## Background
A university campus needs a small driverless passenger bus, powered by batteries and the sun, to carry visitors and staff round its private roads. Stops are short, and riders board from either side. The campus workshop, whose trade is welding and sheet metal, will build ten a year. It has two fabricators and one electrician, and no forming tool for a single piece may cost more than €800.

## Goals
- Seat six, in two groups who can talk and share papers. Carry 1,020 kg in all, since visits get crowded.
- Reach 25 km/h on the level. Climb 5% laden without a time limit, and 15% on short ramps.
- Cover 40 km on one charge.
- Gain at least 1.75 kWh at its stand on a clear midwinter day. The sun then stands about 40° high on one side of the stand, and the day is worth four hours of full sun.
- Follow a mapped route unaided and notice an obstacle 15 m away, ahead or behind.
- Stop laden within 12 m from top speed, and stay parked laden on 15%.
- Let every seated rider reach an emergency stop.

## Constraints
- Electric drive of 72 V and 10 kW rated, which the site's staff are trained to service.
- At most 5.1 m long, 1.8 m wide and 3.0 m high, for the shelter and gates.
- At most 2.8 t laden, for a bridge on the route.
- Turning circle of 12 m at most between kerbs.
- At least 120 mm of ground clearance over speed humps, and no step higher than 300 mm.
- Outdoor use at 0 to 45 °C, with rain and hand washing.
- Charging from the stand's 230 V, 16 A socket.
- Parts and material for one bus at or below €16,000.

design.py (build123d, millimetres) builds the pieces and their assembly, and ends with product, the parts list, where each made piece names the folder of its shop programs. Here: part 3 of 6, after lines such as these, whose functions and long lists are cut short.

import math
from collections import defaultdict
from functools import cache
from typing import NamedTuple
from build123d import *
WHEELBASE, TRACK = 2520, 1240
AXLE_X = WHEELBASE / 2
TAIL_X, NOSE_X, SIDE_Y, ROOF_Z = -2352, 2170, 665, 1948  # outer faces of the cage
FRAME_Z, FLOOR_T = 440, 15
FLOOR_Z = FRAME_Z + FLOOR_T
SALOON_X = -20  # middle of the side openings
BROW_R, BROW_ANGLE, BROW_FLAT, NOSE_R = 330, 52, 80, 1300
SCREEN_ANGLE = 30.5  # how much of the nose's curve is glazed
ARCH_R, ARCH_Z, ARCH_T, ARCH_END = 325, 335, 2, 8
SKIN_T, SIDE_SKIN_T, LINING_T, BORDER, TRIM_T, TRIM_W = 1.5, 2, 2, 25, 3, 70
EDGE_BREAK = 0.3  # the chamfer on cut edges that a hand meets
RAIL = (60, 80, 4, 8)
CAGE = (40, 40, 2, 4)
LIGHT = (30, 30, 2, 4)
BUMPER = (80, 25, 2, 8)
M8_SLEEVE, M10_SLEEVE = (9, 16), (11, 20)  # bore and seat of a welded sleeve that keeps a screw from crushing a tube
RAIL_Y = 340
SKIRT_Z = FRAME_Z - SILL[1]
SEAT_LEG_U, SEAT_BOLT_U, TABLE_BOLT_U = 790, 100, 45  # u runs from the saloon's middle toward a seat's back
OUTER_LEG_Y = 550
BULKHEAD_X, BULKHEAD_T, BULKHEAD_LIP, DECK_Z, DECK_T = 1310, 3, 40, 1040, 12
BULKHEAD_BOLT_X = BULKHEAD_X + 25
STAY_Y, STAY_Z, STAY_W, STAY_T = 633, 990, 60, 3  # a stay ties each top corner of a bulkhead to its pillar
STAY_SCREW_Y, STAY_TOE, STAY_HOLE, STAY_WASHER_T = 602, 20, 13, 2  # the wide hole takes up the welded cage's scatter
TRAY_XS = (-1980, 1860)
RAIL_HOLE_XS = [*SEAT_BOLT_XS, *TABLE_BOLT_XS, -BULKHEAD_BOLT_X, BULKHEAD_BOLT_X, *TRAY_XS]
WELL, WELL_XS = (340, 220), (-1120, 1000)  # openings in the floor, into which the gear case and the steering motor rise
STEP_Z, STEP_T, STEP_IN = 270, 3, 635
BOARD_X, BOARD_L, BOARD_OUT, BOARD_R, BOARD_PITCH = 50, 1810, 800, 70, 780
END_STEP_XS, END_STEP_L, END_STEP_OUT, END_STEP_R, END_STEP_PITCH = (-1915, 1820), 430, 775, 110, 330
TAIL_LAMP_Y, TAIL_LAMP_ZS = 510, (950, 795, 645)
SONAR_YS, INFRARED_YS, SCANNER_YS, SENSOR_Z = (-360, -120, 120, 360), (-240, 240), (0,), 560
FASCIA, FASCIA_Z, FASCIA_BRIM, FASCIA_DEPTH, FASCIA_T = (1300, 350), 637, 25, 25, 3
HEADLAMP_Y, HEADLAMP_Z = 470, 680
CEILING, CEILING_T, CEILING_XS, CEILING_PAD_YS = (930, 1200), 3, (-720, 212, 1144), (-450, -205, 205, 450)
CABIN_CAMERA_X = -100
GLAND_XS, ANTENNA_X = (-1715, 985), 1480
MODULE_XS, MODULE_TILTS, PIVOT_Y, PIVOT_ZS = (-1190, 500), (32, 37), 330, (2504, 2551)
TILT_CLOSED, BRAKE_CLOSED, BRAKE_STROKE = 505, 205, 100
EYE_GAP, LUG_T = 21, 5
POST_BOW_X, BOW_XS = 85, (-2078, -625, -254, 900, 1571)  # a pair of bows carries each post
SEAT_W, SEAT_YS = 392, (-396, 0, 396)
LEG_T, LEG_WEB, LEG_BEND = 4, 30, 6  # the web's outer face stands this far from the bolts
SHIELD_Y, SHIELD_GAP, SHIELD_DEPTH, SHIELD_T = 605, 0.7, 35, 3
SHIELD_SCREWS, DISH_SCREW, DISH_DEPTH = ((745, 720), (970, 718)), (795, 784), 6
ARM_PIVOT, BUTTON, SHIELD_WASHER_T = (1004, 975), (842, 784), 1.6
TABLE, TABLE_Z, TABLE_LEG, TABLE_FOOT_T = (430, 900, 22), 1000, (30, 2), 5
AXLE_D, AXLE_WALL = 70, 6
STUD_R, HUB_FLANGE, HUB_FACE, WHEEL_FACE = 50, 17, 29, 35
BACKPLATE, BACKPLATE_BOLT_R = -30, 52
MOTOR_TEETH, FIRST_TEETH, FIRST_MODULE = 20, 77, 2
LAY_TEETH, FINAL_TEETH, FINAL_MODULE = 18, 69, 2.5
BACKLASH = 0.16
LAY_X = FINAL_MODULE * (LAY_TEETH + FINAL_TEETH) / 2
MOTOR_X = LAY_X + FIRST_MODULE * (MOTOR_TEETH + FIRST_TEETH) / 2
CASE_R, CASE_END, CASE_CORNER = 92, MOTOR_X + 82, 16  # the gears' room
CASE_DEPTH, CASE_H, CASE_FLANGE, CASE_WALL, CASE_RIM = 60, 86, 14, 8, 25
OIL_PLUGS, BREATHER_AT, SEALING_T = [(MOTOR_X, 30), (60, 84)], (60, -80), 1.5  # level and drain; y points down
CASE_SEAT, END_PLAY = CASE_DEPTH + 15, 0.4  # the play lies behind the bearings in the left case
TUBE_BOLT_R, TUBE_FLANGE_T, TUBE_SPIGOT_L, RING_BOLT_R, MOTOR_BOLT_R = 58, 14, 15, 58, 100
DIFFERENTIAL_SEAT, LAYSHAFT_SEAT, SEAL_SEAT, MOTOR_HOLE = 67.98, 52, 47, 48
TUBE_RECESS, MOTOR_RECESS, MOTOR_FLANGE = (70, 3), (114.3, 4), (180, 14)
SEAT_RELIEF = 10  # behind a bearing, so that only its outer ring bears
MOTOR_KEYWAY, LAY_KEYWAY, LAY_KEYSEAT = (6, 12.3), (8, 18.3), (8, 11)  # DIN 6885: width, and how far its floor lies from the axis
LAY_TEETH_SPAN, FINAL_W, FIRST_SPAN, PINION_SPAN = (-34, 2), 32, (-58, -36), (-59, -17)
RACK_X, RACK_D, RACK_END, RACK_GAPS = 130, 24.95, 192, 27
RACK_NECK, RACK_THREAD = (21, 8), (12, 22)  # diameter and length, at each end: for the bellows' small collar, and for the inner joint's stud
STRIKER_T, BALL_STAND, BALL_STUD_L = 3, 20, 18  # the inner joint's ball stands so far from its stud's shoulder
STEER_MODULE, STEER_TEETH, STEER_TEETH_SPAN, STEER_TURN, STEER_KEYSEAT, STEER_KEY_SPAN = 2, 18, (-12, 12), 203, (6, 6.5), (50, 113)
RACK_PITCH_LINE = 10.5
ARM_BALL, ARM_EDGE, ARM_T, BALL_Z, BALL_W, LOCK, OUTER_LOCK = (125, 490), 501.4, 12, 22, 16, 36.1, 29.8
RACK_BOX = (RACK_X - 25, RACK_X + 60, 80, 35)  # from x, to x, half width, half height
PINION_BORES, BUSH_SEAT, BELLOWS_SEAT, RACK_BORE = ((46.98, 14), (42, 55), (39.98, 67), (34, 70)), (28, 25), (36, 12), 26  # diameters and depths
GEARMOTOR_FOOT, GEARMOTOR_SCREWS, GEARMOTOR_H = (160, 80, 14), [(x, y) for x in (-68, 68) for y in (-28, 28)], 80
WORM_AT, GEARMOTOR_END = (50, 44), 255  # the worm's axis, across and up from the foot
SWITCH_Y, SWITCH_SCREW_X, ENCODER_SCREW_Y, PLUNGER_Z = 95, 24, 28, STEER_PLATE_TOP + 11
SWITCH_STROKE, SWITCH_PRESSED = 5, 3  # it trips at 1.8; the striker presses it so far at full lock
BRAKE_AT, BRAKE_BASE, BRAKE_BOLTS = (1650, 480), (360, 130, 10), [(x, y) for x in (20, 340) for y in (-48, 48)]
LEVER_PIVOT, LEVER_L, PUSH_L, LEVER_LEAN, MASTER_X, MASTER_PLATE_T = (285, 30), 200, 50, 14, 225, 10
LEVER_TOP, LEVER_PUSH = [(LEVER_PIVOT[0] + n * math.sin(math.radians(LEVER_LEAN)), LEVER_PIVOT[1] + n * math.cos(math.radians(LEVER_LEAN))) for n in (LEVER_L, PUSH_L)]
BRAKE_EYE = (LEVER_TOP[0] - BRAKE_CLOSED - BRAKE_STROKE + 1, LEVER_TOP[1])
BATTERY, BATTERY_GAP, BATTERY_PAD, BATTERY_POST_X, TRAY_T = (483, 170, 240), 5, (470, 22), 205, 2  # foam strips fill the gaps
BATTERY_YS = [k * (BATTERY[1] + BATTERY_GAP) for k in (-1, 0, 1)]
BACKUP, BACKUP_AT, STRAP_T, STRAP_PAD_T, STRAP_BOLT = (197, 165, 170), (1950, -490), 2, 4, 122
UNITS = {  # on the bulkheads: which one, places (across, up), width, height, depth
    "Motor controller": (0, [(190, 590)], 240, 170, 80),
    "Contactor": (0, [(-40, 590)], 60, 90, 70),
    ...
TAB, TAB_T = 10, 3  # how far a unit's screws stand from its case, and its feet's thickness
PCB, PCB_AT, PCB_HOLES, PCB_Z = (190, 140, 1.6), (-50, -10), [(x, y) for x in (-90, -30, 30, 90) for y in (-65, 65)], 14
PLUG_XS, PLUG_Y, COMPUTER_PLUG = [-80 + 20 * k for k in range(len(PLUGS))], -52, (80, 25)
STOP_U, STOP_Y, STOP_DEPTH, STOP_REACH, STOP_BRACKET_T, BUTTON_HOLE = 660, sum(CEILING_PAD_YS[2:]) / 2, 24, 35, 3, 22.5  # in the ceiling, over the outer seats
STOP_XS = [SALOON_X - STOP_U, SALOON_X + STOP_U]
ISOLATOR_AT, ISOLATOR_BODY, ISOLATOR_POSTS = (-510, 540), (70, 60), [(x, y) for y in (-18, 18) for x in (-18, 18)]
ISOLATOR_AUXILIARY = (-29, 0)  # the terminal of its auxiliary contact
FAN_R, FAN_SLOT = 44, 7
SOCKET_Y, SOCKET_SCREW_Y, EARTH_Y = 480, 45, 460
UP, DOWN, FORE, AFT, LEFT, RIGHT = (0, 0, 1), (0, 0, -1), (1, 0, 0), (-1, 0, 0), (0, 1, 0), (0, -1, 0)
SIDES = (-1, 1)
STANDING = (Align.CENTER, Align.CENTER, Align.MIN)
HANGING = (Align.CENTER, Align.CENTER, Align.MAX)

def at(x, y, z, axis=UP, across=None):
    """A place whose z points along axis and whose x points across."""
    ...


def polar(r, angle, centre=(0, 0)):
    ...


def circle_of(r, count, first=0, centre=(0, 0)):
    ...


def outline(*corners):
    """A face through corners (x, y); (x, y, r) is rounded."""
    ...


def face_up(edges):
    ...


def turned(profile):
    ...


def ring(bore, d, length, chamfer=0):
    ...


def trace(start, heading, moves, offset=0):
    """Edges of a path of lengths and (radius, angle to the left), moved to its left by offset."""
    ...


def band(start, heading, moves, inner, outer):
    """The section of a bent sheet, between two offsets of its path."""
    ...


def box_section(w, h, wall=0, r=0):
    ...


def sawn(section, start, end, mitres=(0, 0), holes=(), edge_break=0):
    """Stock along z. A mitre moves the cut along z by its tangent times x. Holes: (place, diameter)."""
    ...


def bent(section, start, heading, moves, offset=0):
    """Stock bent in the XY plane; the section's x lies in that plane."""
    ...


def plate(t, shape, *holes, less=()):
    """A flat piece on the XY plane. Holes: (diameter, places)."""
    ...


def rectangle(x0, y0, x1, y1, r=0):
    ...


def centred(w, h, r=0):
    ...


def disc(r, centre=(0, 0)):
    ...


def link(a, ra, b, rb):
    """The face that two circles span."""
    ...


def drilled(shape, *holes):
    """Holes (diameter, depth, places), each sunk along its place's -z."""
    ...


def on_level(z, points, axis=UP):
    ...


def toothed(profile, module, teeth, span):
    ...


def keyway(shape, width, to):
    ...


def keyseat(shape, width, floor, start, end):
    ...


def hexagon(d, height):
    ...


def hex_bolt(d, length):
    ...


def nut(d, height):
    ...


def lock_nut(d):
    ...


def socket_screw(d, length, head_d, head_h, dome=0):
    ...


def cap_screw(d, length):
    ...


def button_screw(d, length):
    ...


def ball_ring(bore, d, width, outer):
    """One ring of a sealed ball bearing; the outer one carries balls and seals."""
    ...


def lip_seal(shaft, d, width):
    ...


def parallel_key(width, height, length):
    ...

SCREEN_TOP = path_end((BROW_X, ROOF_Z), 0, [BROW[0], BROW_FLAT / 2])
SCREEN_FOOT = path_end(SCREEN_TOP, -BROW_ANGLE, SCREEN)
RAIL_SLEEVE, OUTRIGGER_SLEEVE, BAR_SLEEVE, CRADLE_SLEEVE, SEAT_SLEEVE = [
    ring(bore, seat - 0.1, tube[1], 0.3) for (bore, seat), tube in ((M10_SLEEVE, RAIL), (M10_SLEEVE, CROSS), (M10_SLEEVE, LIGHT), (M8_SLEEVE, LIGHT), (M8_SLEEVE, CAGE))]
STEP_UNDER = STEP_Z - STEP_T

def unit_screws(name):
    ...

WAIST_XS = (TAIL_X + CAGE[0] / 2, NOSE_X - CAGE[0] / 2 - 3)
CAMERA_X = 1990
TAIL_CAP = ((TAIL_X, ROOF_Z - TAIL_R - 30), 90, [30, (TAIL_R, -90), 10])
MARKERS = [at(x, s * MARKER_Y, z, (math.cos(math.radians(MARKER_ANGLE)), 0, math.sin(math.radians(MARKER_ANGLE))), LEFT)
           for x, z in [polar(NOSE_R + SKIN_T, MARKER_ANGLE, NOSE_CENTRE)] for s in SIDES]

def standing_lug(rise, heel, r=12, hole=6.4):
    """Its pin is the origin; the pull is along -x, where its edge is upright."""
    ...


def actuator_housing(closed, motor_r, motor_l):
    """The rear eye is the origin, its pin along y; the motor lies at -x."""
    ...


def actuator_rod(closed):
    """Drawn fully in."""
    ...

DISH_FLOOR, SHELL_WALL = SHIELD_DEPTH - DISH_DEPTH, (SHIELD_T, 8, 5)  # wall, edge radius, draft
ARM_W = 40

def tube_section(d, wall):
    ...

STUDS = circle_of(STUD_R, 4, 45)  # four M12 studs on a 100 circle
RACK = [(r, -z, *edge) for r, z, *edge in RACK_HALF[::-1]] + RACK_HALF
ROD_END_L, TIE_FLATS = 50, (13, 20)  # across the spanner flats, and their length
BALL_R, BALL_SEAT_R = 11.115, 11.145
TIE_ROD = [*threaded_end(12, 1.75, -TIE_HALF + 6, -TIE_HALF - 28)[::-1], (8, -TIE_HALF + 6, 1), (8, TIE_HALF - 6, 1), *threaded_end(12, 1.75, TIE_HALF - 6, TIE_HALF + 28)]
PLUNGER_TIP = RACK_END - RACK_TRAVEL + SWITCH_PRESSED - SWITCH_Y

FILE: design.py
def make_steering_rack():
    pitch, slope = math.pi * STEER_MODULE, math.tan(math.radians(20))
    width = lambda x: pitch / 4 + BACKLASH / 2 + (x - RACK_PITCH_LINE) * slope
    root = RACK_PITCH_LINE - 1.25 * STEER_MODULE
    gap = outline((root, -width(root)), (13, -width(13)), (13, width(13)), (root, width(root)))
    with BuildPart() as rack:
        add(turned(RACK))
        extrude([Plane.XZ * Pos(0, (k - RACK_GAPS // 2) * pitch) * gap for k in range(RACK_GAPS)], 15, both=True, mode=Mode.SUBTRACT)
    return rack.part


def make_switch_striker():
    """It is clamped on the rack's end by the inner joint's stud."""
    return plate(STRIKER_T, link((0, 0), 14, (0, PLUNGER_Z), 10), (12.5, [(0, 0)]))


BELLOWS_L, COLLAR_R, FOLD_RS = RACK_END - RACK_BOX[2], BELLOWS_SEAT[0] / 2 + 2, (16.5, 28)


def make_rack_bellows():
    """Its large collar is clipped on the housing's spigot, its small one lies between the rack's shoulder and the striker. It breathes through its first fold."""
    length, folds, (seat_d, collar) = BELLOWS_L, 7, BELLOWS_SEAT
    ridge = [(FOLD_RS[k % 2], collar + k * (length - collar - 10) / (2 * folds)) for k in range(1, 2 * folds + 1)]
    small_collar = [(15, length - RACK_NECK[1]), (15, length), (RACK_NECK[0] / 2, length), (RACK_NECK[0] / 2, length - RACK_NECK[1]), (13, length - RACK_NECK[1])]
    bellows = turned([(seat_d / 2, 0), (COLLAR_R, 0), (COLLAR_R, collar), *ridge, *small_collar, *[(r - 2.2, z) for r, z in ridge[::-1]], (seat_d / 2, collar)])
    return drilled(bellows, (2, 6, [at(FOLD_RS[1] + 1, 0, ridge[0][1], FORE)]))


def make_bellows_clip():
    with BuildPart() as clip:
        add(turned(ring(2 * COLLAR_R, 2 * COLLAR_R + 1.2, 7)))
        with Locations((COLLAR_R + 2.3, 0)):
            Box(4, 8, 7, align=STANDING)  # the ear
    return clip.part


def make_upper_pinion_bearing_inner():
    return ball_ring(20, 47, 14, False)


def make_upper_pinion_bearing_outer():
    return ball_ring(20, 47, 14, True)


def make_lower_pinion_bearing_inner():
    return ball_ring(17, 40, 12, False)


def make_lower_pinion_bearing_outer():
    return ball_ring(17, 40, 12, True)


def make_encoder_magnet():
    return turned([(0, 0), (3, 0), (3, 3), (0, 3)])


def make_steering_encoder():
    with BuildPart() as encoder:
        extrude(link((0, -ENCODER_SCREW_Y), 8, (0, 0), 20), 4)
        extrude(link((0, ENCODER_SCREW_Y), 8, (0, 0), 20), 4)
        Cylinder(20, 22, align=STANDING)
    return drilled(encoder.part, (12, 2, [at(0, 0, 0, DOWN)]), (5.5, 4, on_level(4, [(0, s * ENCODER_SCREW_Y) for s in SIDES])))


def make_steering_gearmotor():
    """A worm gear with a hollow shaft, which sits on the pinion; a spur stage lies between it and the motor."""
    with BuildPart() as motor:
        extrude(centred(*GEARMOTOR_FOOT[:2], 10), GEARMOTOR_FOOT[2])
        add(turned([(0, 0), (52, 0), (52, GEARMOTOR_H, 6), (0, GEARMOTOR_H)]))
        with Locations(at(0, *WORM_AT, FORE)):
            add(turned([(0, -55), (27, -55, 3), (27, 60), (36, 60), (36, 90), (40, 90), (40, GEARMOTOR_END, 4), (0, GEARMOTOR_END)]))
        with Locations((0, 0, WORM_AT[1])):
            Cylinder(42.1, 24.2, mode=Mode.SUBTRACT)
    return drilled(motor.part, (35.06, GEARMOTOR_H, [Pos(0, 0, GEARMOTOR_H)]), (8, GEARMOTOR_FOOT[2], on_level(0, GEARMOTOR_SCREWS, DOWN)))


def make_steering_gearmotor_shaft():
    low, high = WORM_AT[1] - 12, WORM_AT[1] + 12
    return keyway(turned([(10.01, 2, 0.5), (17.5, 2), (17.5, low), (42, low), (42, high), (17.5, high), (17.5, GEARMOTOR_H), (10.01, GEARMOTOR_H)]), STEER_KEYSEAT[0], 12.8)


def make_steering_key():
    return parallel_key(6, 6, STEER_KEY_SPAN[1] - STEER_KEY_SPAN[0])


def make_tie_rod():
    """Its lower thread is left-hand, so that turning the rod sets the toe."""
    with BuildPart() as rod:
        add(turned(TIE_ROD))
        with Locations(*[at(0, s * TIE_FLATS[0] / 2, 0, (0, s, 0)) for s in SIDES]):
            Box(20, TIE_FLATS[1], 5, align=STANDING, mode=Mode.SUBTRACT)
    return rod.part


def rod_end():
    """The ball's bore runs along y, the shank points to -z."""
    with BuildPart() as end:
        Cylinder(15, 12, rotation=(90, 0, 0))
        with Locations((0, 0, -ROD_END_L)):
            Cylinder(8.75, ROD_END_L - 13, align=STANDING)
            add(hexagon(12, 6.5))
            Cylinder(6, 22, align=STANDING, mode=Mode.SUBTRACT)
        Sphere(BALL_SEAT_R, mode=Mode.SUBTRACT)
    return end.part


def rod_end_ball():
    with BuildPart() as ball:
        Sphere(BALL_R)
        Box(24, 16, 24, mode=Mode.INTERSECT)
        Cylinder(6, 16, rotation=(90, 0, 0), mode=Mode.SUBTRACT)
    return ball.part


def make_rod_end():
    return rod_end()


def make_rod_end_ball():
    return rod_end_ball()


def make_left_hand_rod_end():  # its boot is left out
    """The socket of the inner joint, which lies in line with the rack; the shank points to -z."""
    with BuildPart() as end:
        add(turned([(0, -ROD_END_L), (8.75, -ROD_END_L), (8.75, -20), (15, -12), (15, 5, 1), (0, 5)]))
        with Locations((0, 0, -ROD_END_L)):
            add(hexagon(12, 6.5))
            Cylinder(6, 22, align=STANDING, mode=Mode.SUBTRACT)
        Sphere(BALL_SEAT_R, mode=Mode.SUBTRACT)
    return end.part


def make_left_hand_rod_end_ball():
    with BuildPart() as ball:
        Sphere(BALL_R)
        add(turned([(0, 0), (RACK_THREAD[0] / 2, 0), (RACK_THREAD[0] / 2, BALL_STAND + BALL_STUD_L, 1), (0, BALL_STAND + BALL_STUD_L)]))
        with Locations(at(0, 0, BALL_STAND, DOWN)):
            add(hexagon(12, 7))
    return ball.part


def make_left_hand_nut():
    return nut(12, 6)


def make_rod_end_spacer():
    return turned(ring(12.2, 18, BALL_Z - (BALL_W + ARM_T) / 2, 0.3))

def make_limit_switch():
    with BuildPart() as switch:
        extrude(centred(62, 30, 3), 22)
        with Locations(at(0, 15, 11, LEFT)):
            Cylinder(7, 16, align=STANDING)
    return drilled(switch.part, (8.1, 31 + SWITCH_STROKE, [at(0, 31, 11, LEFT)]), (5.5, 22, on_level(22, [(s * SWITCH_SCREW_X, 0) for s in SIDES])))


def make_limit_switch_plunger():
    return turned([(0, 0), (4, 0), (4, PLUNGER_TIP, 1), (0, PLUNGER_TIP)])


# ---------------------------------------------------------------- rear axle and final drive
def case_outline(grow):
    """Round about the axle, square at the motor's end."""
    r, corner, side = CASE_R + grow, CASE_CORNER + grow, CASE_END - CASE_CORNER
    return face_up(trace((0, r), 180, [(r, 180), side, (corner, 90), 2 * (r - corner), (corner, 90), side], 0))


CASE_SCREW_OUT = 16
CASE_SCREW_R = CASE_R + CASE_SCREW_OUT
CASE_SCREWS = [polar(CASE_SCREW_R, 180)] + [(x, s * y) for s in SIDES for x, y in (
    polar(CASE_SCREW_R, 132), *[(95 * k, CASE_SCREW_R) for k in range(3)], polar(CASE_CORNER + CASE_SCREW_OUT, 45, (CASE_END - CASE_CORNER, CASE_R - CASE_CORNER)), (CASE_END + CASE_SCREW_OUT, 33))]
CASE_DOWELS, DOWEL_TIGHT, DOWEL_FREE = [(48, s * CASE_SCREW_R) for s in SIDES], 8, 8.1
TUBE_BOLTS, RING_BOLTS, MOTOR_BOLTS = circle_of(TUBE_BOLT_R, 6, 30), circle_of(RING_BOLT_R, 10), circle_of(MOTOR_BOLT_R, 4, 45)
BACKPLATE_BOLTS = circle_of(BACKPLATE_BOLT_R, 4, 45)
TUBE_START, TUBE_END = CASE_H + TUBE_FLANGE_T, TRACK / 2 - 80
TUBE_SPIGOT = AXLE_D / 2 - AXLE_WALL - 0.2
TUBE_FLANGE = [(22, -2.7), (34.98, -2.7, 0.5), (34.98, 0), (72, 0, 1), (72, TUBE_FLANGE_T, 1), (TUBE_SPIGOT, TUBE_FLANGE_T), (TUBE_SPIGOT, TUBE_FLANGE_T + TUBE_SPIGOT_L, 1), (22, TUBE_FLANGE_T + TUBE_SPIGOT_L)]
BEARING_HOUSING = [(25, -95), (TUBE_SPIGOT, -95, 1), (TUBE_SPIGOT, -80), (43, -80, 2), (43, BACKPLATE - 12), (64, BACKPLATE - 12, 1), (64, BACKPLATE, 1), (36, BACKPLATE, 0.5), (36, BACKPLATE - 17),
                   (31, BACKPLATE - 17), (31, BACKPLATE - 19), (25, BACKPLATE - 19)]
tip_r = lambda module, teeth: module * (teeth / 2 + 1)
JOURNAL_R = 12.51  # 25 n5
LAYSHAFT = [(0, -CASE_SEAT + 1), (JOURNAL_R, -CASE_SEAT + 1, 1), (JOURNAL_R, -CASE_DEPTH + 0.5), (15, -CASE_DEPTH + 0.5, 0.5), (15, FIRST_SPAN[1]), (18, FIRST_SPAN[1]), (18, LAY_TEETH_SPAN[0]),
            (tip_r(FINAL_MODULE, LAY_TEETH), LAY_TEETH_SPAN[0]), (tip_r(FINAL_MODULE, LAY_TEETH), LAY_TEETH_SPAN[1]), (16, LAY_TEETH_SPAN[1]), (16, CASE_DEPTH, 0.5), (JOURNAL_R, CASE_DEPTH),
            (JOURNAL_R, CASE_SEAT - 1, 1), (0, CASE_SEAT - 1)]
LAY_KEY_SPAN, MOTOR_KEY_SPAN = (FIRST_SPAN[0] + 1, FIRST_SPAN[1] - 1), (PINION_SPAN[0] + 1, PINION_SPAN[1] - 1)
FIRST_GEAR = [(14.98, -CASE_DEPTH, 0.5), (17.5, -CASE_DEPTH), (17.5, FIRST_SPAN[0]), (tip_r(FIRST_MODULE, FIRST_TEETH), FIRST_SPAN[0]), (tip_r(FIRST_MODULE, FIRST_TEETH), FIRST_SPAN[1]), (14.98, FIRST_SPAN[1], 0.5)]
FINAL_GEAR = [(45.01, -FINAL_W, 0.5), (tip_r(FINAL_MODULE, FINAL_TEETH), -FINAL_W), (tip_r(FINAL_MODULE, FINAL_TEETH), 0), (45.01, 0, 0.5)]
MOTOR_PINION = [(9.5, PINION_SPAN[0], 0.5), (tip_r(FIRST_MODULE, MOTOR_TEETH), PINION_SPAN[0]), (tip_r(FIRST_MODULE, MOTOR_TEETH), PINION_SPAN[1]), (9.5, PINION_SPAN[1], 0.5)]


def case_half(dowel_seat, end_play=0):
    """The joint face lies on z = 0, the axle on the z axis."""
    with BuildPart() as case:
        extrude(case_outline(CASE_RIM), CASE_FLANGE)
        chamfer(case.edges().filter_by(Plane.XY), EDGE_BREAK)
        extrude(case_outline(CASE_WALL), CASE_H)
        chamfer(case.edges().group_by(Axis.Z)[-1], EDGE_BREAK)
        extrude(case_outline(0), CASE_DEPTH, mode=Mode.SUBTRACT)
    axle, layshaft = [at(0, 0, 0, DOWN)], [at(LAY_X, 0, 0, DOWN)]
    return drilled(case.part, (DIFFERENTIAL_SEAT, CASE_SEAT + end_play, axle), (DIFFERENTIAL_SEAT - SEAT_RELIEF, CASE_SEAT + 1, axle), (SEAL_SEAT, CASE_H, axle),
                   (LAYSHAFT_SEAT, CASE_SEAT + end_play, layshaft), (LAYSHAFT_SEAT - SEAT_RELIEF, CASE_SEAT + 1, layshaft), (*TUBE_RECESS, [Pos(0, 0, CASE_H)]), (10, 21, on_level(CASE_H, TUBE_BOLTS)), (dowel_seat, CASE_FLANGE, on_level(CASE_FLANGE, CASE_DOWELS)))


def make_right_gear_case():
    motor = [Pos(MOTOR_X, 0, CASE_H)]
    return drilled(case_half(DOWEL_TIGHT), (8, CASE_FLANGE, on_level(CASE_FLANGE, CASE_SCREWS)), (*MOTOR_RECESS, motor), (MOTOR_HOLE, 30, motor), (10, 21, on_level(CASE_H, [(MOTOR_X + x, y) for x, y in MOTOR_BOLTS])))


def make_left_gear_case():
    return drilled(case_half(DOWEL_FREE, END_PLAY), (9, CASE_FLANGE, on_level(CASE_FLANGE, CASE_SCREWS)), (12, CASE_H - CASE_DEPTH, on_level(CASE_H, [*OIL_PLUGS, BREATHER_AT])))


def make_sealing_ring():
    return turned(ring(12.2, 18, SEALING_T))


def make_breather():
    return turned([(1.5, -14), (6, -14, 0.8), (6, 0), (10, 0), (10, 7), (8, 7), (8, 18, 2), (1.5, 18)])


def make_case_dowel():
    return turned([(0, 0), (4, 0, 0.8), (4, 24, 0.8), (0, 24)])


def make_layshaft():
    return keyseat(toothed(LAYSHAFT, FINAL_MODULE, LAY_TEETH, LAY_TEETH_SPAN), *LAY_KEYSEAT, *LAY_KEY_SPAN)


def make_first_gear():
    return keyway(toothed(FIRST_GEAR, FIRST_MODULE, FIRST_TEETH, FIRST_SPAN), *LAY_KEYWAY)


def make_final_gear():
    return drilled(toothed(FINAL_GEAR, FINAL_MODULE, FINAL_TEETH, (-FINAL_W, 0)), (10, 21, on_level(0, RING_BOLTS)))


def make_motor_pinion():
    return keyway(toothed(MOTOR_PINION, FIRST_MODULE, MOTOR_TEETH, PINION_SPAN), *MOTOR_KEYWAY)


def make_layshaft_key():
    return parallel_key(8, 7, 20)


def make_motor_key():
    return parallel_key(6, 6, MOTOR_KEY_SPAN[1] - MOTOR_KEY_SPAN[0])


def make_pinion_washer():
    return turned(ring(8.4, 24, 2))


def make_layshaft_bearing_inner():
    return ball_ring(25, 52, 15, False)


def make_layshaft_bearing_outer():
    return ball_ring(25, 52, 15, True)


def make_differential_bearing_inner():
    return ball_ring(40, 68, 15, False)


def make_differential_bearing_outer():
    return ball_ring(40, 68, 15, True)


def make_wheel_bearing_inner():
    return ball_ring(35, 72, 17, False)


def make_wheel_bearing_outer():
    return ball_ring(35, 72, 17, True)


def make_axle_seal():
    return lip_seal(30, 47, 7)


def make_differential_cage():
    """With its spider and four bevel planets, their teeth left out."""
    bore = [(15.2, CASE_SEAT), (15.2, 45), (20.05, 45), (20.05, 28), (37, 28)]
    outside = [(20, -CASE_SEAT, 1), (20, -CASE_DEPTH), (24.4, -CASE_DEPTH), (24.4, -33), (45, -33, 1), (45, 0), (70, 0), (70, 10), (45, 10), (45, 34), (24.4, 50), (24.4, CASE_DEPTH), (20, CASE_DEPTH), (20, CASE_SEAT, 1)]
    with BuildPart() as cage:
        add(turned(outside + bore + [(r, -z) for r, z in bore[::-1]]))
        with Locations(*[at(0, 0, 0, arm) for arm in (FORE, LEFT, AFT, RIGHT)]):
            add(turned([(0, 0), (7, 0), (7, 18), (14.5, 18), (26, 29.5), (26, 31), (7, 33), (7, 40), (0, 40)]))
    return drilled(cage.part, (11, 10, on_level(10, RING_BOLTS)))


def spline(d):
    with BuildSketch() as section:
        Circle(d / 2 - 2)
        with PolarLocations(d / 2 - 2, 6):
            Rectangle(3.5, 6)
    return section.sketch


def make_side_gear():
    with BuildPart() as gear:
        add(turned([(0, 16), (18, 16), (29.9, 27.9), (20, 27.9), (20, 44.9), (0, 44.9)]))
        extrude(spline(28), 50, mode=Mode.SUBTRACT)
    return gear.part


def make_half_shaft():
    start = 16 - TRACK / 2
    with BuildPart() as shaft:
        add(turned([(0, start + 32), (15, start + 32, 1), (15, -66), (17.5, -62), (17.5, BACKPLATE), (22.5, BACKPLATE), (22.5, HUB_FLANGE), (70, HUB_FLANGE), (70, HUB_FACE, 1), (31, HUB_FACE), (31, 42, 1), (0, 42)]))
        extrude(Pos(0, 0, start) * spline(28), 32)
    return drilled(shaft.part, (12, HUB_FACE - HUB_FLANGE, on_level(HUB_FACE, STUDS)))


BEARING_COLLAR = ring(34.95, 45, 14, 0.5)


def make_bearing_collar():
    return turned(BEARING_COLLAR)


def make_tube_flange():
    return drilled(turned(TUBE_FLANGE), (11, TUBE_FLANGE_T, on_level(TUBE_FLANGE_T, TUBE_BOLTS)))


def make_axle_tube():
    return sawn(tube_section(AXLE_D, AXLE_WALL), TUBE_START, TUBE_END)


def make_bearing_housing():
    return drilled(turned(BEARING_HOUSING), (9, 12, on_level(BACKPLATE, BACKPLATE_BOLTS)))


def make_drum_brake():
    """Back plate, two shoes, wheel cylinder above and anchor below."""
    with BuildPart() as brake:
        add(turned([(31, BACKPLATE), (62, BACKPLATE), (68, BACKPLATE + 4), (113, BACKPLATE + 4), (113, BACKPLATE + 12), (110, BACKPLATE + 12), (110, BACKPLATE + 8), (31, BACKPLATE + 8)]))
        for middle in (0, 180):
            extrude(Pos(0, 0, BACKPLATE + 8) * band(polar(99.7, middle - 65), middle + 25, [(99.7, 130)], 0, 8), 34, dir=UP)
        with Locations((0, 76, BACKPLATE + 20)):
            Cylinder(13, 84, rotation=(0, 90, 0))
        with Locations((0, -80, BACKPLATE + 8)):
            Box(60, 16, 20, align=STANDING)
    return drilled(brake.part, (8, 8, on_level(BACKPLATE + 8, BACKPLATE_BOLTS)))


def make_brake_drum():
    profile = [(31.2, HUB_FACE), (31.2, WHEEL_FACE), (108, WHEEL_FACE, 6), (108, BACKPLATE + 10), (100, BACKPLATE + 10), (100, HUB_FACE)]
    return drilled(turned(profile), (13, 6, on_level(WHEEL_FACE, STUDS)))


MOTOR_L, MOTOR_R, ROTOR_R, STACK = 170, 88, 54.2, (-138, -38)
MOTOR_TERMINALS = [(-MOTOR_R - 30, -15, -70 - 25 * k) for k in range(3)]


def make_traction_motor():
    """Square flange 180: spigot 114.3, four holes on 200. Brake and encoder sit under the rear cover."""
    (square, flange), spigot = MOTOR_FLANGE, MOTOR_RECESS[0] / 2 - 0.02
    with BuildPart() as motor:
        add(turned([(12.55, 3), (spigot, 3, 0.5), (spigot, 0), (MOTOR_R, 0), (MOTOR_R, -MOTOR_L, 2), (83, -MOTOR_L), (83, -MOTOR_L - 40, 5), (0, -MOTOR_L - 40), (0, -MOTOR_L - 32), (12.55, -MOTOR_L - 32),
                    (12.55, 14 - MOTOR_L), (80, 14 - MOTOR_L), (80, -20), (12.55, -20)]))
        extrude(centred(square, square, 12) - disc(spigot), flange, dir=DOWN)
        with Locations(*[Rot(0, 0, 15 * k) * Pos(MOTOR_R + 2, 0, -MOTOR_L / 2) for k in range(-10, 11) if k % 6 != 3]):
            Box(10, 4, MOTOR_L - 24)  # fins, but for where the key reaches the screws
        with Locations((-MOTOR_R - 8, 0, -95)):
            Box(28, 64, 90)
        with Locations(*[at(x, y, z, FORE) for x, y, z in MOTOR_TERMINALS]):
            Cylinder(8, 10, align=STANDING)
    return drilled(motor.part, (11, flange, on_level(0, MOTOR_BOLTS)))


def make_traction_motor_stator():
    (back, front), bore = STACK, ROTOR_R + 0.8
    return turned([(bore, back), (58, back), (58, back - 15, 4), (77, back - 15, 4), (77, back), (80, back), (80, front), (77, front), (77, front + 15, 4), (58, front + 15, 4), (58, front), (bore, front)])


def make_traction_motor_rotor():
    seat, end = [CASE_H + z for z in PINION_SPAN]
    profile = [(0, -MOTOR_L - 30), (12.5, -MOTOR_L - 30), (12.5, 14.1 - MOTOR_L), (17, 14.1 - MOTOR_L), (17, STACK[0]), (ROTOR_R, STACK[0]), (ROTOR_R, STACK[1]), (17, STACK[1]), (17, -20.1), (12.5, -20.1), (12.5, seat), (9.5, seat), (9.5, end - 0.5, 0.5), (0, end - 0.5)]
    return drilled(keyseat(turned(profile), 6, 6, *[CASE_H + z for z in MOTOR_KEY_SPAN]), (8, 18, [Pos(0, 0, end - 0.5)]))


# ---------------------------------------------------------------- brake actuator
LEVER_PLAY = 0.5
LEVER_HUB, LEVER_SLEEVE = ring(16, 24, EYE_GAP, 0.5), ring(12.2, 15.95, EYE_GAP + 2 * (LUG_T + LEVER_PLAY), 0.4)
PUSH_PIN = [(0, 0), (6, 0, 0.5), (6, EYE_GAP + 2 * LUG_T, 0.5), (0, EYE_GAP + 2 * LUG_T)]
MASTER_BOLTS = [(s * 30, 0) for s in SIDES]
MASTER_FACE = MASTER_X - MASTER_PLATE_T
MASTER_PORTS = (60, 115)  # behind its flange


def make_brake_base():
    length, width, t = BRAKE_BASE
    return plate(t, rectangle(0, -width / 2, length, width / 2, 10), (9, BRAKE_BOLTS))


def make_brake_tower():
    return standing_lug(BRAKE_EYE[1] - BRAKE_BASE[2], 28)


def make_lever_lug():
    return standing_lug(LEVER_PIVOT[1] - BRAKE_BASE[2], 30, 18, 12.4)


def make_brake_lever():
    return plate(LUG_T, link((0, 0), 17, (0, LEVER_L), 11), (16.4, [(0, 0)]), (12.2, [(0, PUSH_L)]), (6.4, [(0, LEVER_L)]))


def make_lever_hub():
    return turned(LEVER_HUB)


def make_lever_sleeve():
    return turned(LEVER_SLEEVE)


def make_push_pin():
    return turned(PUSH_PIN)


def make_master_bracket():
    foot = BRAKE_BASE[2] - LEVER_PUSH[1]
    return plate(MASTER_PLATE_T, outline((-48, foot), (48, foot), (48, 30, 20), (-48, 30, 20)), (8, MASTER_BOLTS), less=[rectangle(-11, -12, 11, 50, 10)])


def make_master_cylinder():
    """Its flange lies on z = 0, its body toward +z, its reservoir toward +y."""
    with BuildPart() as master:
        for bolt in MASTER_BOLTS:
            extrude(link((0, 0), 22, bolt, 11), 10)
        Cylinder(17, 150, align=STANDING)
        with Locations(*[at(-14, 0, z, AFT) for z in MASTER_PORTS]):
            Cylinder(9, 12, align=STANDING)
        with Locations(at(14, 0, MASTER_PORTS[0], FORE)):
            Cylinder(11, 45, align=STANDING)  # pressure sensor
        with Locations(*[at(0, 14, z, LEFT) for z in MASTER_PORTS]):
            Cylinder(9, 12, align=STANDING)
    return drilled(master.part, (19.1, 130, [at(0, 0, 0, DOWN)]), (9, 10, on_level(10, MASTER_BOLTS)))


def make_brake_reservoir():
    with BuildPart() as tank:
        extrude(centred(56, 100, 14), 48)
        fillet(tank.edges().group_by(Axis.Z)[-1], 8)
        Cylinder(20, 60, align=STANDING)
        extrude(Pos(0, 0, 2) * centred(52, 96, 12), 40, mode=Mode.SUBTRACT)
    return tank.part


def make_master_piston():
    reach = LEVER_PUSH[0] - 6 - MASTER_FACE
    return turned([(0, -reach), (9.5, -reach), (9.5, 100), (0, 100)])


def make_brake_actuator():
    return actuator_housing(BRAKE_CLOSED, 30, 110)


def make_brake_actuator_rod():
    return actuator_rod(BRAKE_CLOSED)


# ---------------------------------------------------------------- electrics
TRAY_Y, POST_H = RAIL_Y + 25, 14
BATTERY_TOP = FLOOR_Z + TRAY_T + BATTERY[2]
TERMINALS = {"Motor controller": 8, "Contactor": 3, "Main fuse": 2, "Tray fuse": 2, "Backup fuse box": 8, "Solar tracker": 2, "Charger": 2, "Fuse box": 11, "Converter": 3, "Steering driver": 5, "Actuator driver": 5,
             "Backup relay": 3, "Stop relay": 3, "Drive relay": 3, "Brake relay": 4, "Brake battery": 3}
BOX_WALL, LID_T = 3, 4
LID_SCREWS = [(sx * (UNITS["Control box"][2] / 2 - 11), sy * (UNITS["Control box"][3] / 2 - 11)) for sx in SIDES for sy in SIDES]
COMPUTER, COMPUTER_AT, COMPUTER_HOLES = (85, 100), (95, 20), [(x, y) for x in (-38, 38) for y in (-45, 45)]
BOX_GLAND_XS = [PCB_AT[0] + x for x in PLUG_XS] + [COMPUTER_AT[0] + x for x in (-22, 0, 22)]
BOX_GLAND_Z = 50
BOX_POSTS = [(PCB_AT[0] + x, PCB_AT[1] + y) for x, y in PCB_HOLES] + [(COMPUTER_AT[0] + x, COMPUTER_AT[1] + y) for x, y in COMPUTER_HOLES]


def battery(size, posts):
    length, width, height = size
    with BuildPart() as block:
        extrude(centred(length, width, 8), height)
        chamfer(block.edges().group_by(Axis.Z)[0], 2)
        with Locations(*[(x, y, height) for x, y in posts]):
            Cylinder(9, POST_H, align=STANDING)
        with Locations(*[(k * length / 9, -width / 4, height) for k in (-3, -2, -1, 1, 2, 3)]):
            Cylinder(length / 40, 4, align=STANDING)  # relief valves
    return block.part


def make_traction_battery():
    return battery(BATTERY, [(s * BATTERY_POST_X, 0) for s in SIDES])


def make_backup_battery():
    return battery(BACKUP, [(s * 75, 58) for s in SIDES])


def make_battery_tray():
    r, half = 2 * TRAY_T, BATTERY[0] / 2 + BATTERY_GAP + TRAY_T
    section = band((-half, 45), -90, [45 - r, (r, 90), 2 * (half - r), (r, 90), 45 - r], 0, TRAY_T)
    with BuildPart() as tray:
        extrude(Plane.XZ * section, TRAY_Y, both=True)
    return drilled(tray.part, (11, TRAY_T, on_level(TRAY_T, [(0, s * RAIL_Y) for s in SIDES])))


def make_battery_stop():
    return sawn(box_section(*LIGHT), -BATTERY_PAD[0] / 2, BATTERY_PAD[0] / 2)


def make_battery_pad():  # drawn as squeezed
    return plate(BATTERY_GAP, centred(*BATTERY_PAD))


def make_backup_tray():
    r, half = 2 * STRAP_T, BACKUP[1] / 2 + STRAP_PAD_T + STRAP_T
    with BuildPart() as tray:
        extrude(Plane.YZ * band((-half, 30), -90, [30 - r, (r, 90), 2 * (half - r), (r, 90), 30 - r], 0, STRAP_T), STRAP_BOLT + 14, both=True)
    return drilled(tray.part, (9, STRAP_T, on_level(STRAP_T, [(s * STRAP_BOLT, 0) for s in SIDES])))


def make_battery_bar():
    return sawn(box_section(*LIGHT), -TRAY_Y, TRAY_Y, holes=[(at(0, 0, s * RAIL_Y, LEFT), M10_SLEEVE[1]) for s in SIDES])


def make_bar_sleeve():
    return turned(BAR_SLEEVE)


def make_battery_rod():
    return turned([(0, 0), (5, 0, 0.6), (5, -400, 0.6), (0, -400)])


STRAP, STRAP_R, STRAP_HALF = (STRAP_T, 50), 3, BACKUP[0] / 2 + STRAP_PAD_T
STRAP_SIDE = [STRAP_BOLT + 14 - STRAP_HALF - STRAP_T - STRAP_R, (STRAP_R + STRAP_T, 90), BACKUP[2] + STRAP_PAD_T - 2 * STRAP_R - STRAP_T, (STRAP_R, -90)]
STRAP_PATH = ((-STRAP_BOLT - 14, 0), 0, [*STRAP_SIDE, 2 * (STRAP_HALF - STRAP_R), *STRAP_SIDE[::-1]])


def make_backup_strap():
    return drilled(bent(box_section(*STRAP), *STRAP_PATH, STRAP_T / 2), (9, STRAP_T, [at(s * STRAP_BOLT, STRAP_T, 0, LEFT) for s in SIDES]))


def make_strap_pad():  # on the backup battery's top and sides, drawn as squeezed
    return plate(STRAP_PAD_T, centred(150, STRAP[1]))


def terminal_places(name):
    _, _, w, h, _ = UNITS[name]
    return [((k + 0.5) * w / TERMINALS[name] - w / 2, 14 - h / 2) for k in range(TERMINALS[name])]


def unit_foot(name):
    _, _, w, h, _ = UNITS[name]
    return plate(TAB_T, centred(w + 2 * TAB + 14, h, 6), (5.5, unit_screws(name)))


def cased_unit(name, fins=0):
    """A sealed case on its foot, with a row of terminals under rubber boots."""
    _, _, w, h, d = UNITS[name]
    with BuildPart() as unit:
        add(unit_foot(name))
        extrude(centred(w, h, 6), d)
        fillet(unit.edges().group_by(Axis.Z)[-1], 3)
        with Locations(*[(x, y, d) for x, y in terminal_places(name)]):
            Cylinder(7, 8, align=STANDING)
        if fins:
            with Locations((0, 16, d)), GridLocations((w - 24) / fins, 0, fins, 1):
                Box(5, h - 52, 10, align=HANGING, mode=Mode.SUBTRACT)
    return unit.part


def make_motor_controller():
    return cased_unit("Motor controller", fins=14)


def make_contactor():
    return cased_unit("Contactor")


def make_isolator():
    """Its threaded neck stands out through the tail skin."""
    side, depth = ISOLATOR_BODY
    with BuildPart() as switch:
        extrude(centred(side, side, 10), -depth)
        add(turned(ring(12.2, 22, 14)))
        with Locations(*on_level(-depth, ISOLATOR_POSTS)):
            Cylinder(8, 8, align=HANGING)
        with Locations((*ISOLATOR_AUXILIARY, -depth)):
            Cylinder(4, 8, align=HANGING)
    return switch.part


def make_isolator_key():
    with BuildPart() as key:
        Cylinder(6, 18, align=STANDING)
        extrude(Pos(0, 0, 15) * link((0, 0), 8, (0, -26), 4), 12, dir=UP)
    return key.part


def make_isolator_nut():
    return turned(ring(22, 30, 6, 0.5))


def bay_fan(name):
    """It blows air from the saloon through a bay."""
    _, _, w, h, d = UNITS[name]
    with BuildPart() as fan:
        add(unit_foot(name))
        extrude(centred(w - 8, h - 8, 6), d)
        Cylinder(FAN_R, d, align=STANDING, mode=Mode.SUBTRACT)
        with Locations((0, 0, d)):
            Cylinder(18, d - 4, align=HANGING)
            with PolarLocations(0, 2, 45, 180):
                Box(2 * FAN_R + 4, 3, 2, align=HANGING)
        for r in (26, 35):
            extrude(Pos(0, 0, d) * tube_section(2 * r + 2, 2), -2)
        with Locations(*[Rot(0, 0, 72 * k) * Pos(29, 0, d / 2) * Rot(40, 0, 0) for k in range(5)]):
            Box(26, 24, 1.5)
    return fan.part


def make_rear_bay_fan():
    return bay_fan("Rear bay fan")


def make_front_bay_fan():
    return bay_fan("Front bay fan")


def make_backup_relay():
    return cased_unit("Backup relay")


def make_stop_relay():
    return cased_unit("Stop relay")


def make_drive_relay():
    return cased_unit("Drive relay")


def make_brake_relay():
    return cased_unit("Brake relay")


def make_brake_battery():
    return cased_unit("Brake battery")


COVER_PLUG = (70, 24, 20)


def make_cover_plug():  # both halves, on an adhesive clip
    return plate(COVER_PLUG[2], centred(*COVER_PLUG[:2], 4))


def make_main_fuse():
    return cased_unit("Main fuse")


def make_tray_fuse():
    return cased_unit("Tray fuse")


def make_backup_fuse_box():
    return cased_unit("Backup fuse box")


def make_solar_tracker():
    return cased_unit("Solar tracker", fins=8)


def make_charger():
    return cased_unit("Charger", fins=14)


def make_fuse_box():
    return cased_unit("Fuse box")


def make_converter():
    return cased_unit("Converter", fins=10)


def make_steering_driver():
    return cased_unit("Steering driver", fins=7)


def make_actuator_driver():
    return cased_unit("Actuator driver", fins=8)


def make_control_box():
    _, _, w, h, d = UNITS["Control box"]
    glands = [at(x, -h / 2 - 12, BOX_GLAND_Z, RIGHT) for x in BOX_GLAND_XS]
    with BuildPart() as box:
        add(unit_foot("Control box"))
        extrude(centred(w, h, 8), d)
        extrude(Pos(0, 0, TAB_T) * centred(w - 2 * BOX_WALL, h - 2 * BOX_WALL, 5), d, mode=Mode.SUBTRACT)
        with Locations(*LID_SCREWS):
            Cylinder(9, d, align=STANDING)
        with Locations(*BOX_POSTS):
            Cylinder(3.5, PCB_Z, align=STANDING)
        with Locations(*glands):
            Cylinder(9, 13, align=HANGING)
    return drilled(box.part, (5, 12, on_level(d, LID_SCREWS)), (3, 9, on_level(PCB_Z, BOX_POSTS)), (12.5, 16, glands))


def make_control_box_lid():
    _, _, w, h, _ = UNITS["Control box"]
    return plate(LID_T, centred(w, h, 8), (5.5, LID_SCREWS))


def make_interface_board():
    return plate(PCB[2], centred(*PCB[:2]), (3.2, PCB_HOLES))


def make_computer():
    with BuildPart() as computer:
        add(plate(PCB[2], centred(*COMPUTER, 3), (3.2, COMPUTER_HOLES)))
        extrude(centred(60, 56, 2), 24)  # heat sink
        with Locations(*[(x, -40, 0) for x in (-22, 0, 22)]):
            Box(16, 20, 15, align=STANDING)
    return computer.part


def make_board_screw():
    return socket_screw(3, 8, 5.6, 2.4, 1)


STUD_L = 22


def on_stud(d, height, crown):
    """A round body on a hollow M12 stud."""
    with BuildPart() as body:
        revolve(Plane.XZ * outline((0, -STUD_L), (6, -STUD_L), (6, 0), (d / 2, 0), (d / 2, height / 4), (d / 2 - d / 24, height / 4), (d / 2 - d / 24, height, crown), (0, height)), Axis.Z)
    return body.part


def make_amber_lamp():
    return on_stud(118, 30, 20)


def make_red_lamp():
    return on_stud(118, 30, 20)


def make_reversing_lamp():
    return on_stud(118, 30, 20)


def make_headlamp():
    return on_stud(130, 12, 8)


def make_marker_lamp():
    return on_stud(70, 36, 24)


def make_ceiling_lamp():
    return on_stud(165, 22, 15)


def make_ultrasonic_sensor():
    return on_stud(26, 5, 1.5)


def make_infrared_sensor():
    return on_stud(34, 12, 3)


def make_laser_scanner():
    with BuildPart() as scanner:
        extrude(centred(80, 50, 8), 45)
        fillet(scanner.edges().group_by(Axis.Z)[-1], 3)
        Cylinder(6, STUD_L, align=HANGING)
        with Locations((0, 0, 45)):
            Box(64, 26, 2, align=HANGING, mode=Mode.SUBTRACT)  # window
    return scanner.part


def make_horn():
    return on_stud(80, 12, 6)


def make_antenna():
    return on_stud(80, 16, 10)


def make_cabin_camera():
    with BuildPart() as camera:
        add(on_stud(50, 10, 4))
        Cylinder(7, 62, align=STANDING)
        with Locations(at(0, 0, 58, FORE)):
            Cylinder(6, 50, align=STANDING)
        with Locations((72, 0, 58)):
            Sphere(32)
        with Locations(at(72, 0, 58, (0, 0.94, 0.34))):
            Cylinder(20, 34, align=STANDING)
    return camera.part


def make_road_camera():
    with BuildPart() as camera:
        add(on_stud(50, 10, 4))
        Cylinder(9, 130, align=STANDING)
        with Locations((0, 0, 145)):
            Box(50, 90, 36)
        with Locations(at(25, 0, 145, FORE)):
            Cylinder(12, 16, align=STANDING)
    return camera.part


def make_stop_button():
    return turned([(0, -STOP_DEPTH), (10, -STOP_DEPTH), (10, -14), (11, -14), (11, 0), (15, 0), (15, 14), (20, 18), (20, 30, 4), (0, 30)])


def make_stop_button_nut():
    return turned(ring(22, 30, 6, 0.5))


EARTH_COLLAR, EARTH_LUG = 3, (22, 1)


def make_earth_stud():
    return turned([(0, 0), (6.5, 0), (6.5, EARTH_COLLAR), (3, EARTH_COLLAR), (3, 16, 0.5), (0, 16)])


def make_earth_lug():
    return plate(EARTH_LUG[1], link((0, 0), 6.5, (0, -EARTH_LUG[0]), 3.5), (6.4, [(0, 0)]))


def make_charging_inlet():
    with BuildPart() as inlet:
        add(plate(TAB_T, centred(46, 2 * SOCKET_SCREW_Y + 20, 6), (5.5, [(0, s * SOCKET_SCREW_Y) for s in SIDES])))
        extrude(centred(46, 70, 8), 72)
        with Locations(at(-23, 0, 40, AFT)):
            add(turned([(0, 0), (26, 0), (26, 16), (29, 16), (29, 24, 3), (0, 24)]))
    return inlet.part


# ---------------------------------------------------------------- fasteners
def make_eye_bolt():
    return hex_bolt(12, 90)


def make_shackle_bolt():
    return hex_bolt(12, 100)


def make_outer_tie_bolt():
    return hex_bolt(12, 55)


def make_lever_bolt():
    return hex_bolt(12, 60)


def make_oil_plug():
    return hex_bolt(12, 20)


def make_rail_bolt():
    return hex_bolt(10, 120)


def make_outrigger_bolt():
    return hex_bolt(10, 100)


def make_flange_screw():
    return hex_bolt(10, 30)


def make_ring_screw():
    return hex_bolt(10, 25)


def make_post_screw():
    return hex_bolt(10, 20)


def make_seat_screw():
    return hex_bolt(8, 60)


def make_module_screw():
    return hex_bolt(8, 45)


def make_floor_bolt():
    return hex_bolt(8, 40)


def make_housing_screw():
    return hex_bolt(8, 25)


def make_mounting_screw():
    return hex_bolt(8, 20)


def make_stay_screw():
    return hex_bolt(8, 20)


def make_pinion_screw_with_thread_lock():
    return hex_bolt(8, 16)


def make_motor_screw():
    return cap_screw(10, 30)


def make_case_screw():
    return cap_screw(8, 25)


def make_grab_screw():
    return cap_screw(8, 80)


def make_actuator_pin():
    return cap_screw(6, 40)


def make_switch_screw():
    return cap_screw(5, 30)


def make_lid_screw():
    return cap_screw(5, 12)


def make_unit_screw():
    return cap_screw(5, 16)


def make_armrest_screw_with_thread_lock():
    return button_screw(10, 50)


def make_shield_screw():
    return button_screw(6, 16)


def make_kingpin_nut():
    return lock_nut(16)


def make_chassis_nut():
    return lock_nut(12)


def make_rail_nut():
    return lock_nut(10)


def make_floor_nut():
    return lock_nut(8)


def make_module_nut():
    return lock_nut(8)


def make_stay_nut():
    return lock_nut(8)


def make_earth_nut():
    return lock_nut(6)


def make_shield_washer():
    return turned(ring(6.4, 18, SHIELD_WASHER_T))


def make_actuator_nut():
    return lock_nut(6)


def make_thin_nut():
    return nut(12, 6)


def make_kingpin_washer():
    return turned(ring(17, 30, 3))


def make_chassis_washer():
    return turned(ring(13, 24, 2.5))


def make_floor_washer():
    return turned(ring(8.4, 24, 2))


def make_stay_washer():
    return turned(ring(8.4, 24, STAY_WASHER_T))


def make_rack_bush():
    return turned(ring(25, 28, 25))


# ---------------------------------------------------------------- places
class Spot(NamedTuple):
    body: str
    place: Location


class Copy(NamedTuple):
    name: str
    body: str
    place: Location
    shape: Compound


COPIES = defaultdict(list)  # by the piece's name, in the order of their numbers


def spots_of(where):
    """A place on the frame, a spot on another body, or lists of these."""
    if isinstance(where, (Spot, Location)):
        return [where if isinstance(where, Spot) else Spot("frame", where)]
    return [spot for item in where for spot in spots_of(item)]


def on(where, *places, body=None):
    """Each of the places, on each spot."""
    return [Spot(body or spot.body, spot.place * other.place) for spot in spots_of(where) for other in spots_of(places)]


def put(make, *where):
    name, piece = make.__name__[5:].replace("_", " ").capitalize(), make()
    COPIES[name] = [Copy(f"{name}-{k}", body, place, place * piece) for k, (body, place) in enumerate(spots_of(where), 1)]
    return [copy.shape for copy in COPIES[name]]


def lifted(*heights):
    return [Pos(0, 0, z) for z in heights]


def flipped(*heights):
    return [at(0, 0, z, DOWN) for z in heights]


def outward(s, x, y, z):
    """Its z points out of side s, its y up."""
    return at(x, s * y, z, (0, s, 0), (-s, 0, 0))


def abreast(s, y, t, x=0, z=0):
    """For a plate drawn in side view, which lies from y to y + t on side s."""
    return at(x, y + t if s > 0 else -y, z, RIGHT)


def both_sides(y, t):
    return [abreast(s, y, t) for s in SIDES]


def level(s, x, y, z):
    """Lying flat, with its y pointing out of side s."""
    return at(x, s * y, z, UP, (s, 0, 0))


def along_screen(point, heading):
    x, z = polar(CAGE[0] / 2 + 0.2, heading - 90, point)
    return at(x, 0, z, LEFT, (math.cos(math.radians(heading)), 0, math.sin(math.radians(heading))))


def aimed(start, end, pin):
    """At start, its z toward end and its y along the pin."""
    way = (Vector(end) - Vector(start)).normalized()
    return at(*start, tuple(way), tuple(Vector(pin).cross(way)))


CAGE_Y, BOW_Z, ROOF_TOP = SIDE_Y - CAGE[0] / 2, ROOF_Z - CAGE[1] / 2, ROOF_Z + SKIN_T
SKIN_OUT = SIDE_Y + SIDE_SKIN_T

CEILING_Z, HEADER_Z, DECK_TOP = ROOF_Z - CAGE[1], TAIL_CAP[0][1], DECK_Z + DECK_T
ENDS = {"rear": AFT, "front": FORE}
ARCHES = [outward(s, k * AXLE_X, 0, ARCH_Z) for k in SIDES for s in SIDES]
BOWS = [at(x, 0, BOW_Z, LEFT) for x in (*BOW_XS, *[x + k * POST_BOW_X for x in MODULE_XS for k in SIDES])]
END_RAILS = [at(WAIST_XS[0], 0, HEADER_Z, LEFT), along_screen(SCREEN_TOP, -BROW_ANGLE), along_screen(SCREEN_FOOT, -BROW_ANGLE - SCREEN_ANGLE)]
BOARDS = [level(s, BOARD_X, STEP_IN, STEP_UNDER) for s in SIDES]
END_STEPS = [level(s, x, STEP_IN, STEP_UNDER) for x in END_STEP_XS for s in SIDES]
BUMPER_AT = at(NOSE_X + BUMPER[1] / 2, 0, SKIRT_Z + BUMPER[0] / 2, LEFT, UP)
TAIL, NOSE = at(TAIL_X, 0, 0, AFT, RIGHT), at(NOSE_X + SKIN_T, 0, 0, FORE)
WALLS = [at(-BULKHEAD_X - BULKHEAD_T, 0, 0, AFT, RIGHT), at(BULKHEAD_X + BULKHEAD_T, 0, 0, FORE, LEFT)]
STAYS = [on(wall, [at(s * STAY_SCREW_Y, STAY_Z, 0, UP, (s, 0, 0)) for s in SIDES]) for wall in WALLS]
ROWS = [Pos(SALOON_X, 0, 0) * Rot(0, 0, turn) for turn in (180, 0)]
SEATS = on(ROWS, [Pos(0, y, 0) for y in SEAT_YS])
INNER_LEGS, OUTER_LEGS = [on(ROWS, [level(s, SEAT_LEG_U, y, FLOOR_Z) for s in SIDES]) for y in (RAIL_Y, OUTER_LEG_Y)]
SHIELDS = [on(ROWS, outward(s, 0, SHIELD_Y + SHIELD_GAP, 0)) for s in SIDES]
SHIELD_POSTS, DISH_POSTS, BUTTONS = [on(ROWS, [outward(s, u, SHIELD_Y, z) for s in SIDES for u, z in places]) for places in (SHIELD_SCREWS, [DISH_SCREW], [BUTTON])]
DISH_FACE = DISH_FLOOR + SHIELD_GAP + 0.05  # the sheet thins least in the dish
SHIELD_FACES = on(SHIELD_POSTS, lifted(SHIELD_DEPTH + SHIELD_GAP)) + on(DISH_POSTS, lifted(DISH_FACE))
ARMRESTS = [on(ROWS, at(ARM_PIVOT[0], s * (SHIELD_Y + ARM_W / 2), ARM_PIVOT[1], RIGHT)) for s in SIDES]
ARM_FEET = on(ROWS, [outward(s, ARM_PIVOT[0], SHIELD_Y, ARM_PIVOT[1]) for s in SIDES])
TABLE_LEGS = [Pos(SALOON_X, s * RAIL_Y, 0) for s in SIDES]
FLOOR_HATCHES = [Pos(x, 0, FLOOR_Z) for x in WELL_XS]
TRAYS = [Pos(x, 0, FLOOR_Z) for x in TRAY_XS]
BATTERIES = on(TRAYS, [Pos(0, y, TRAY_T) * Rot(0, 0, 180 * k) for k, y in enumerate(BATTERY_YS)])
BATTERY_RODS = [Pos(x, s * RAIL_Y, 0) for x in TRAY_XS for s in SIDES]
PAD_Z, STOP_FACE = TRAY_T + LIGHT[1] / 2, BATTERY_YS[-1] + BATTERY[1] / 2 + BATTERY_GAP
BATTERY_PADS = on(TRAYS, [[at(s * BATTERY[0] / 2, 0, PAD_Z, (s, 0, 0)), *[outward(s, 0, y + BATTERY[1] / 2, PAD_Z) for y in BATTERY_YS[1:]]] for s in SIDES])
STRAP_PADS = on(Pos(*BACKUP_AT, FLOOR_Z + STRAP_T), lifted(BACKUP[2]), [[at(s * BACKUP[0] / 2, 0, BACKUP[2] / 2, (s, 0, 0), UP), outward(s, 0, BACKUP[1] / 2, 30)] for s in SIDES])
BAR_TOP = BATTERY_TOP + LIGHT[1]
RAIL_BOLTS = [*on(INNER_LEGS, on_level(LEG_T, [(k * SEAT_BOLT_U, 0) for k in SIDES])), *on(TABLE_LEGS, on_level(FLOOR_Z + TABLE_FOOT_T, circle_of(TABLE_BOLT_U, 2))),
              *[Pos(k * BULKHEAD_BOLT_X, s * RAIL_Y, FLOOR_Z + BULKHEAD_T) for k in SIDES for s in SIDES]]
RAIL_NUTS = [*[at(x, s * RAIL_Y, FRAME_Z - RAIL[1], DOWN) for x in RAIL_HOLE_XS for s in SIDES], *on(OUTER_LEGS, flipped(SKIRT_Z - FLOOR_Z)), *on(BATTERY_RODS, lifted(FLOOR_Z + TRAY_T, BAR_TOP))]
FLOOR_BOLT_TOPS = [FLOOR_Z + BRAKE_BASE[2]] * len(BRAKE_BOLTS) + [FLOOR_Z + 2 * STRAP_T] * 2

TAIL_LAMPS = [on(TAIL, on_level(SKIN_T, [(s * TAIL_LAMP_Y, z) for s in SIDES])) for z in TAIL_LAMP_ZS]
HEADLAMPS, HORN = [on(NOSE, on_level(FASCIA_DEPTH, [(s * HEADLAMP_Y, HEADLAMP_Z) for s in across])) for across in (SIDES, [0])]
TAIL_SONARS, TAIL_INFRAREDS, TAIL_SCANNER = [on(TAIL, on_level(2 * SKIN_T, [(y, SENSOR_Z) for y in ys])) for ys in (SONAR_YS, INFRARED_YS, SCANNER_YS)]
NOSE_SONARS, NOSE_INFRAREDS, NOSE_SCANNER = [on(NOSE, on_level(FASCIA_DEPTH, [(y, SENSOR_Z) for y in ys])) for ys in (SONAR_YS, INFRARED_YS, SCANNER_YS)]
CEILINGS = [at(x, 0, CEILING_Z, DOWN) for x in CEILING_XS]
CEILING_LAMPS, CABIN_CAMERA = on(CEILINGS, lifted(CEILING_T)), at(CABIN_CAMERA_X, 0, CEILING_Z - CEILING_T, DOWN)
ROAD_CAMERA, ANTENNA = Pos(CAMERA_X, 0, DECK_TOP), Pos(ANTENNA_X, 0, ROOF_TOP)
STUD_NUTS = [on([TAIL_LAMPS, TAIL_SONARS, TAIL_INFRAREDS, TAIL_SCANNER, MARKERS, ANTENNA], flipped(-SKIN_T)), on([HEADLAMPS, HORN, NOSE_SONARS, NOSE_INFRAREDS, NOSE_SCANNER], flipped(-FASCIA_T)),
             on([CEILING_LAMPS, CABIN_CAMERA], flipped(-CEILING_T)), on(ROAD_CAMERA, flipped(-DECK_T))]
STOP_BRACKETS = [Pos(x, s * STOP_Y, CEILING_Z) * Rot(0, 0, turn) for x, turn in zip(STOP_XS, (180, 0)) for s in SIDES]
STOP_BUTTONS = on(STOP_BRACKETS, flipped(-CEILING_T))
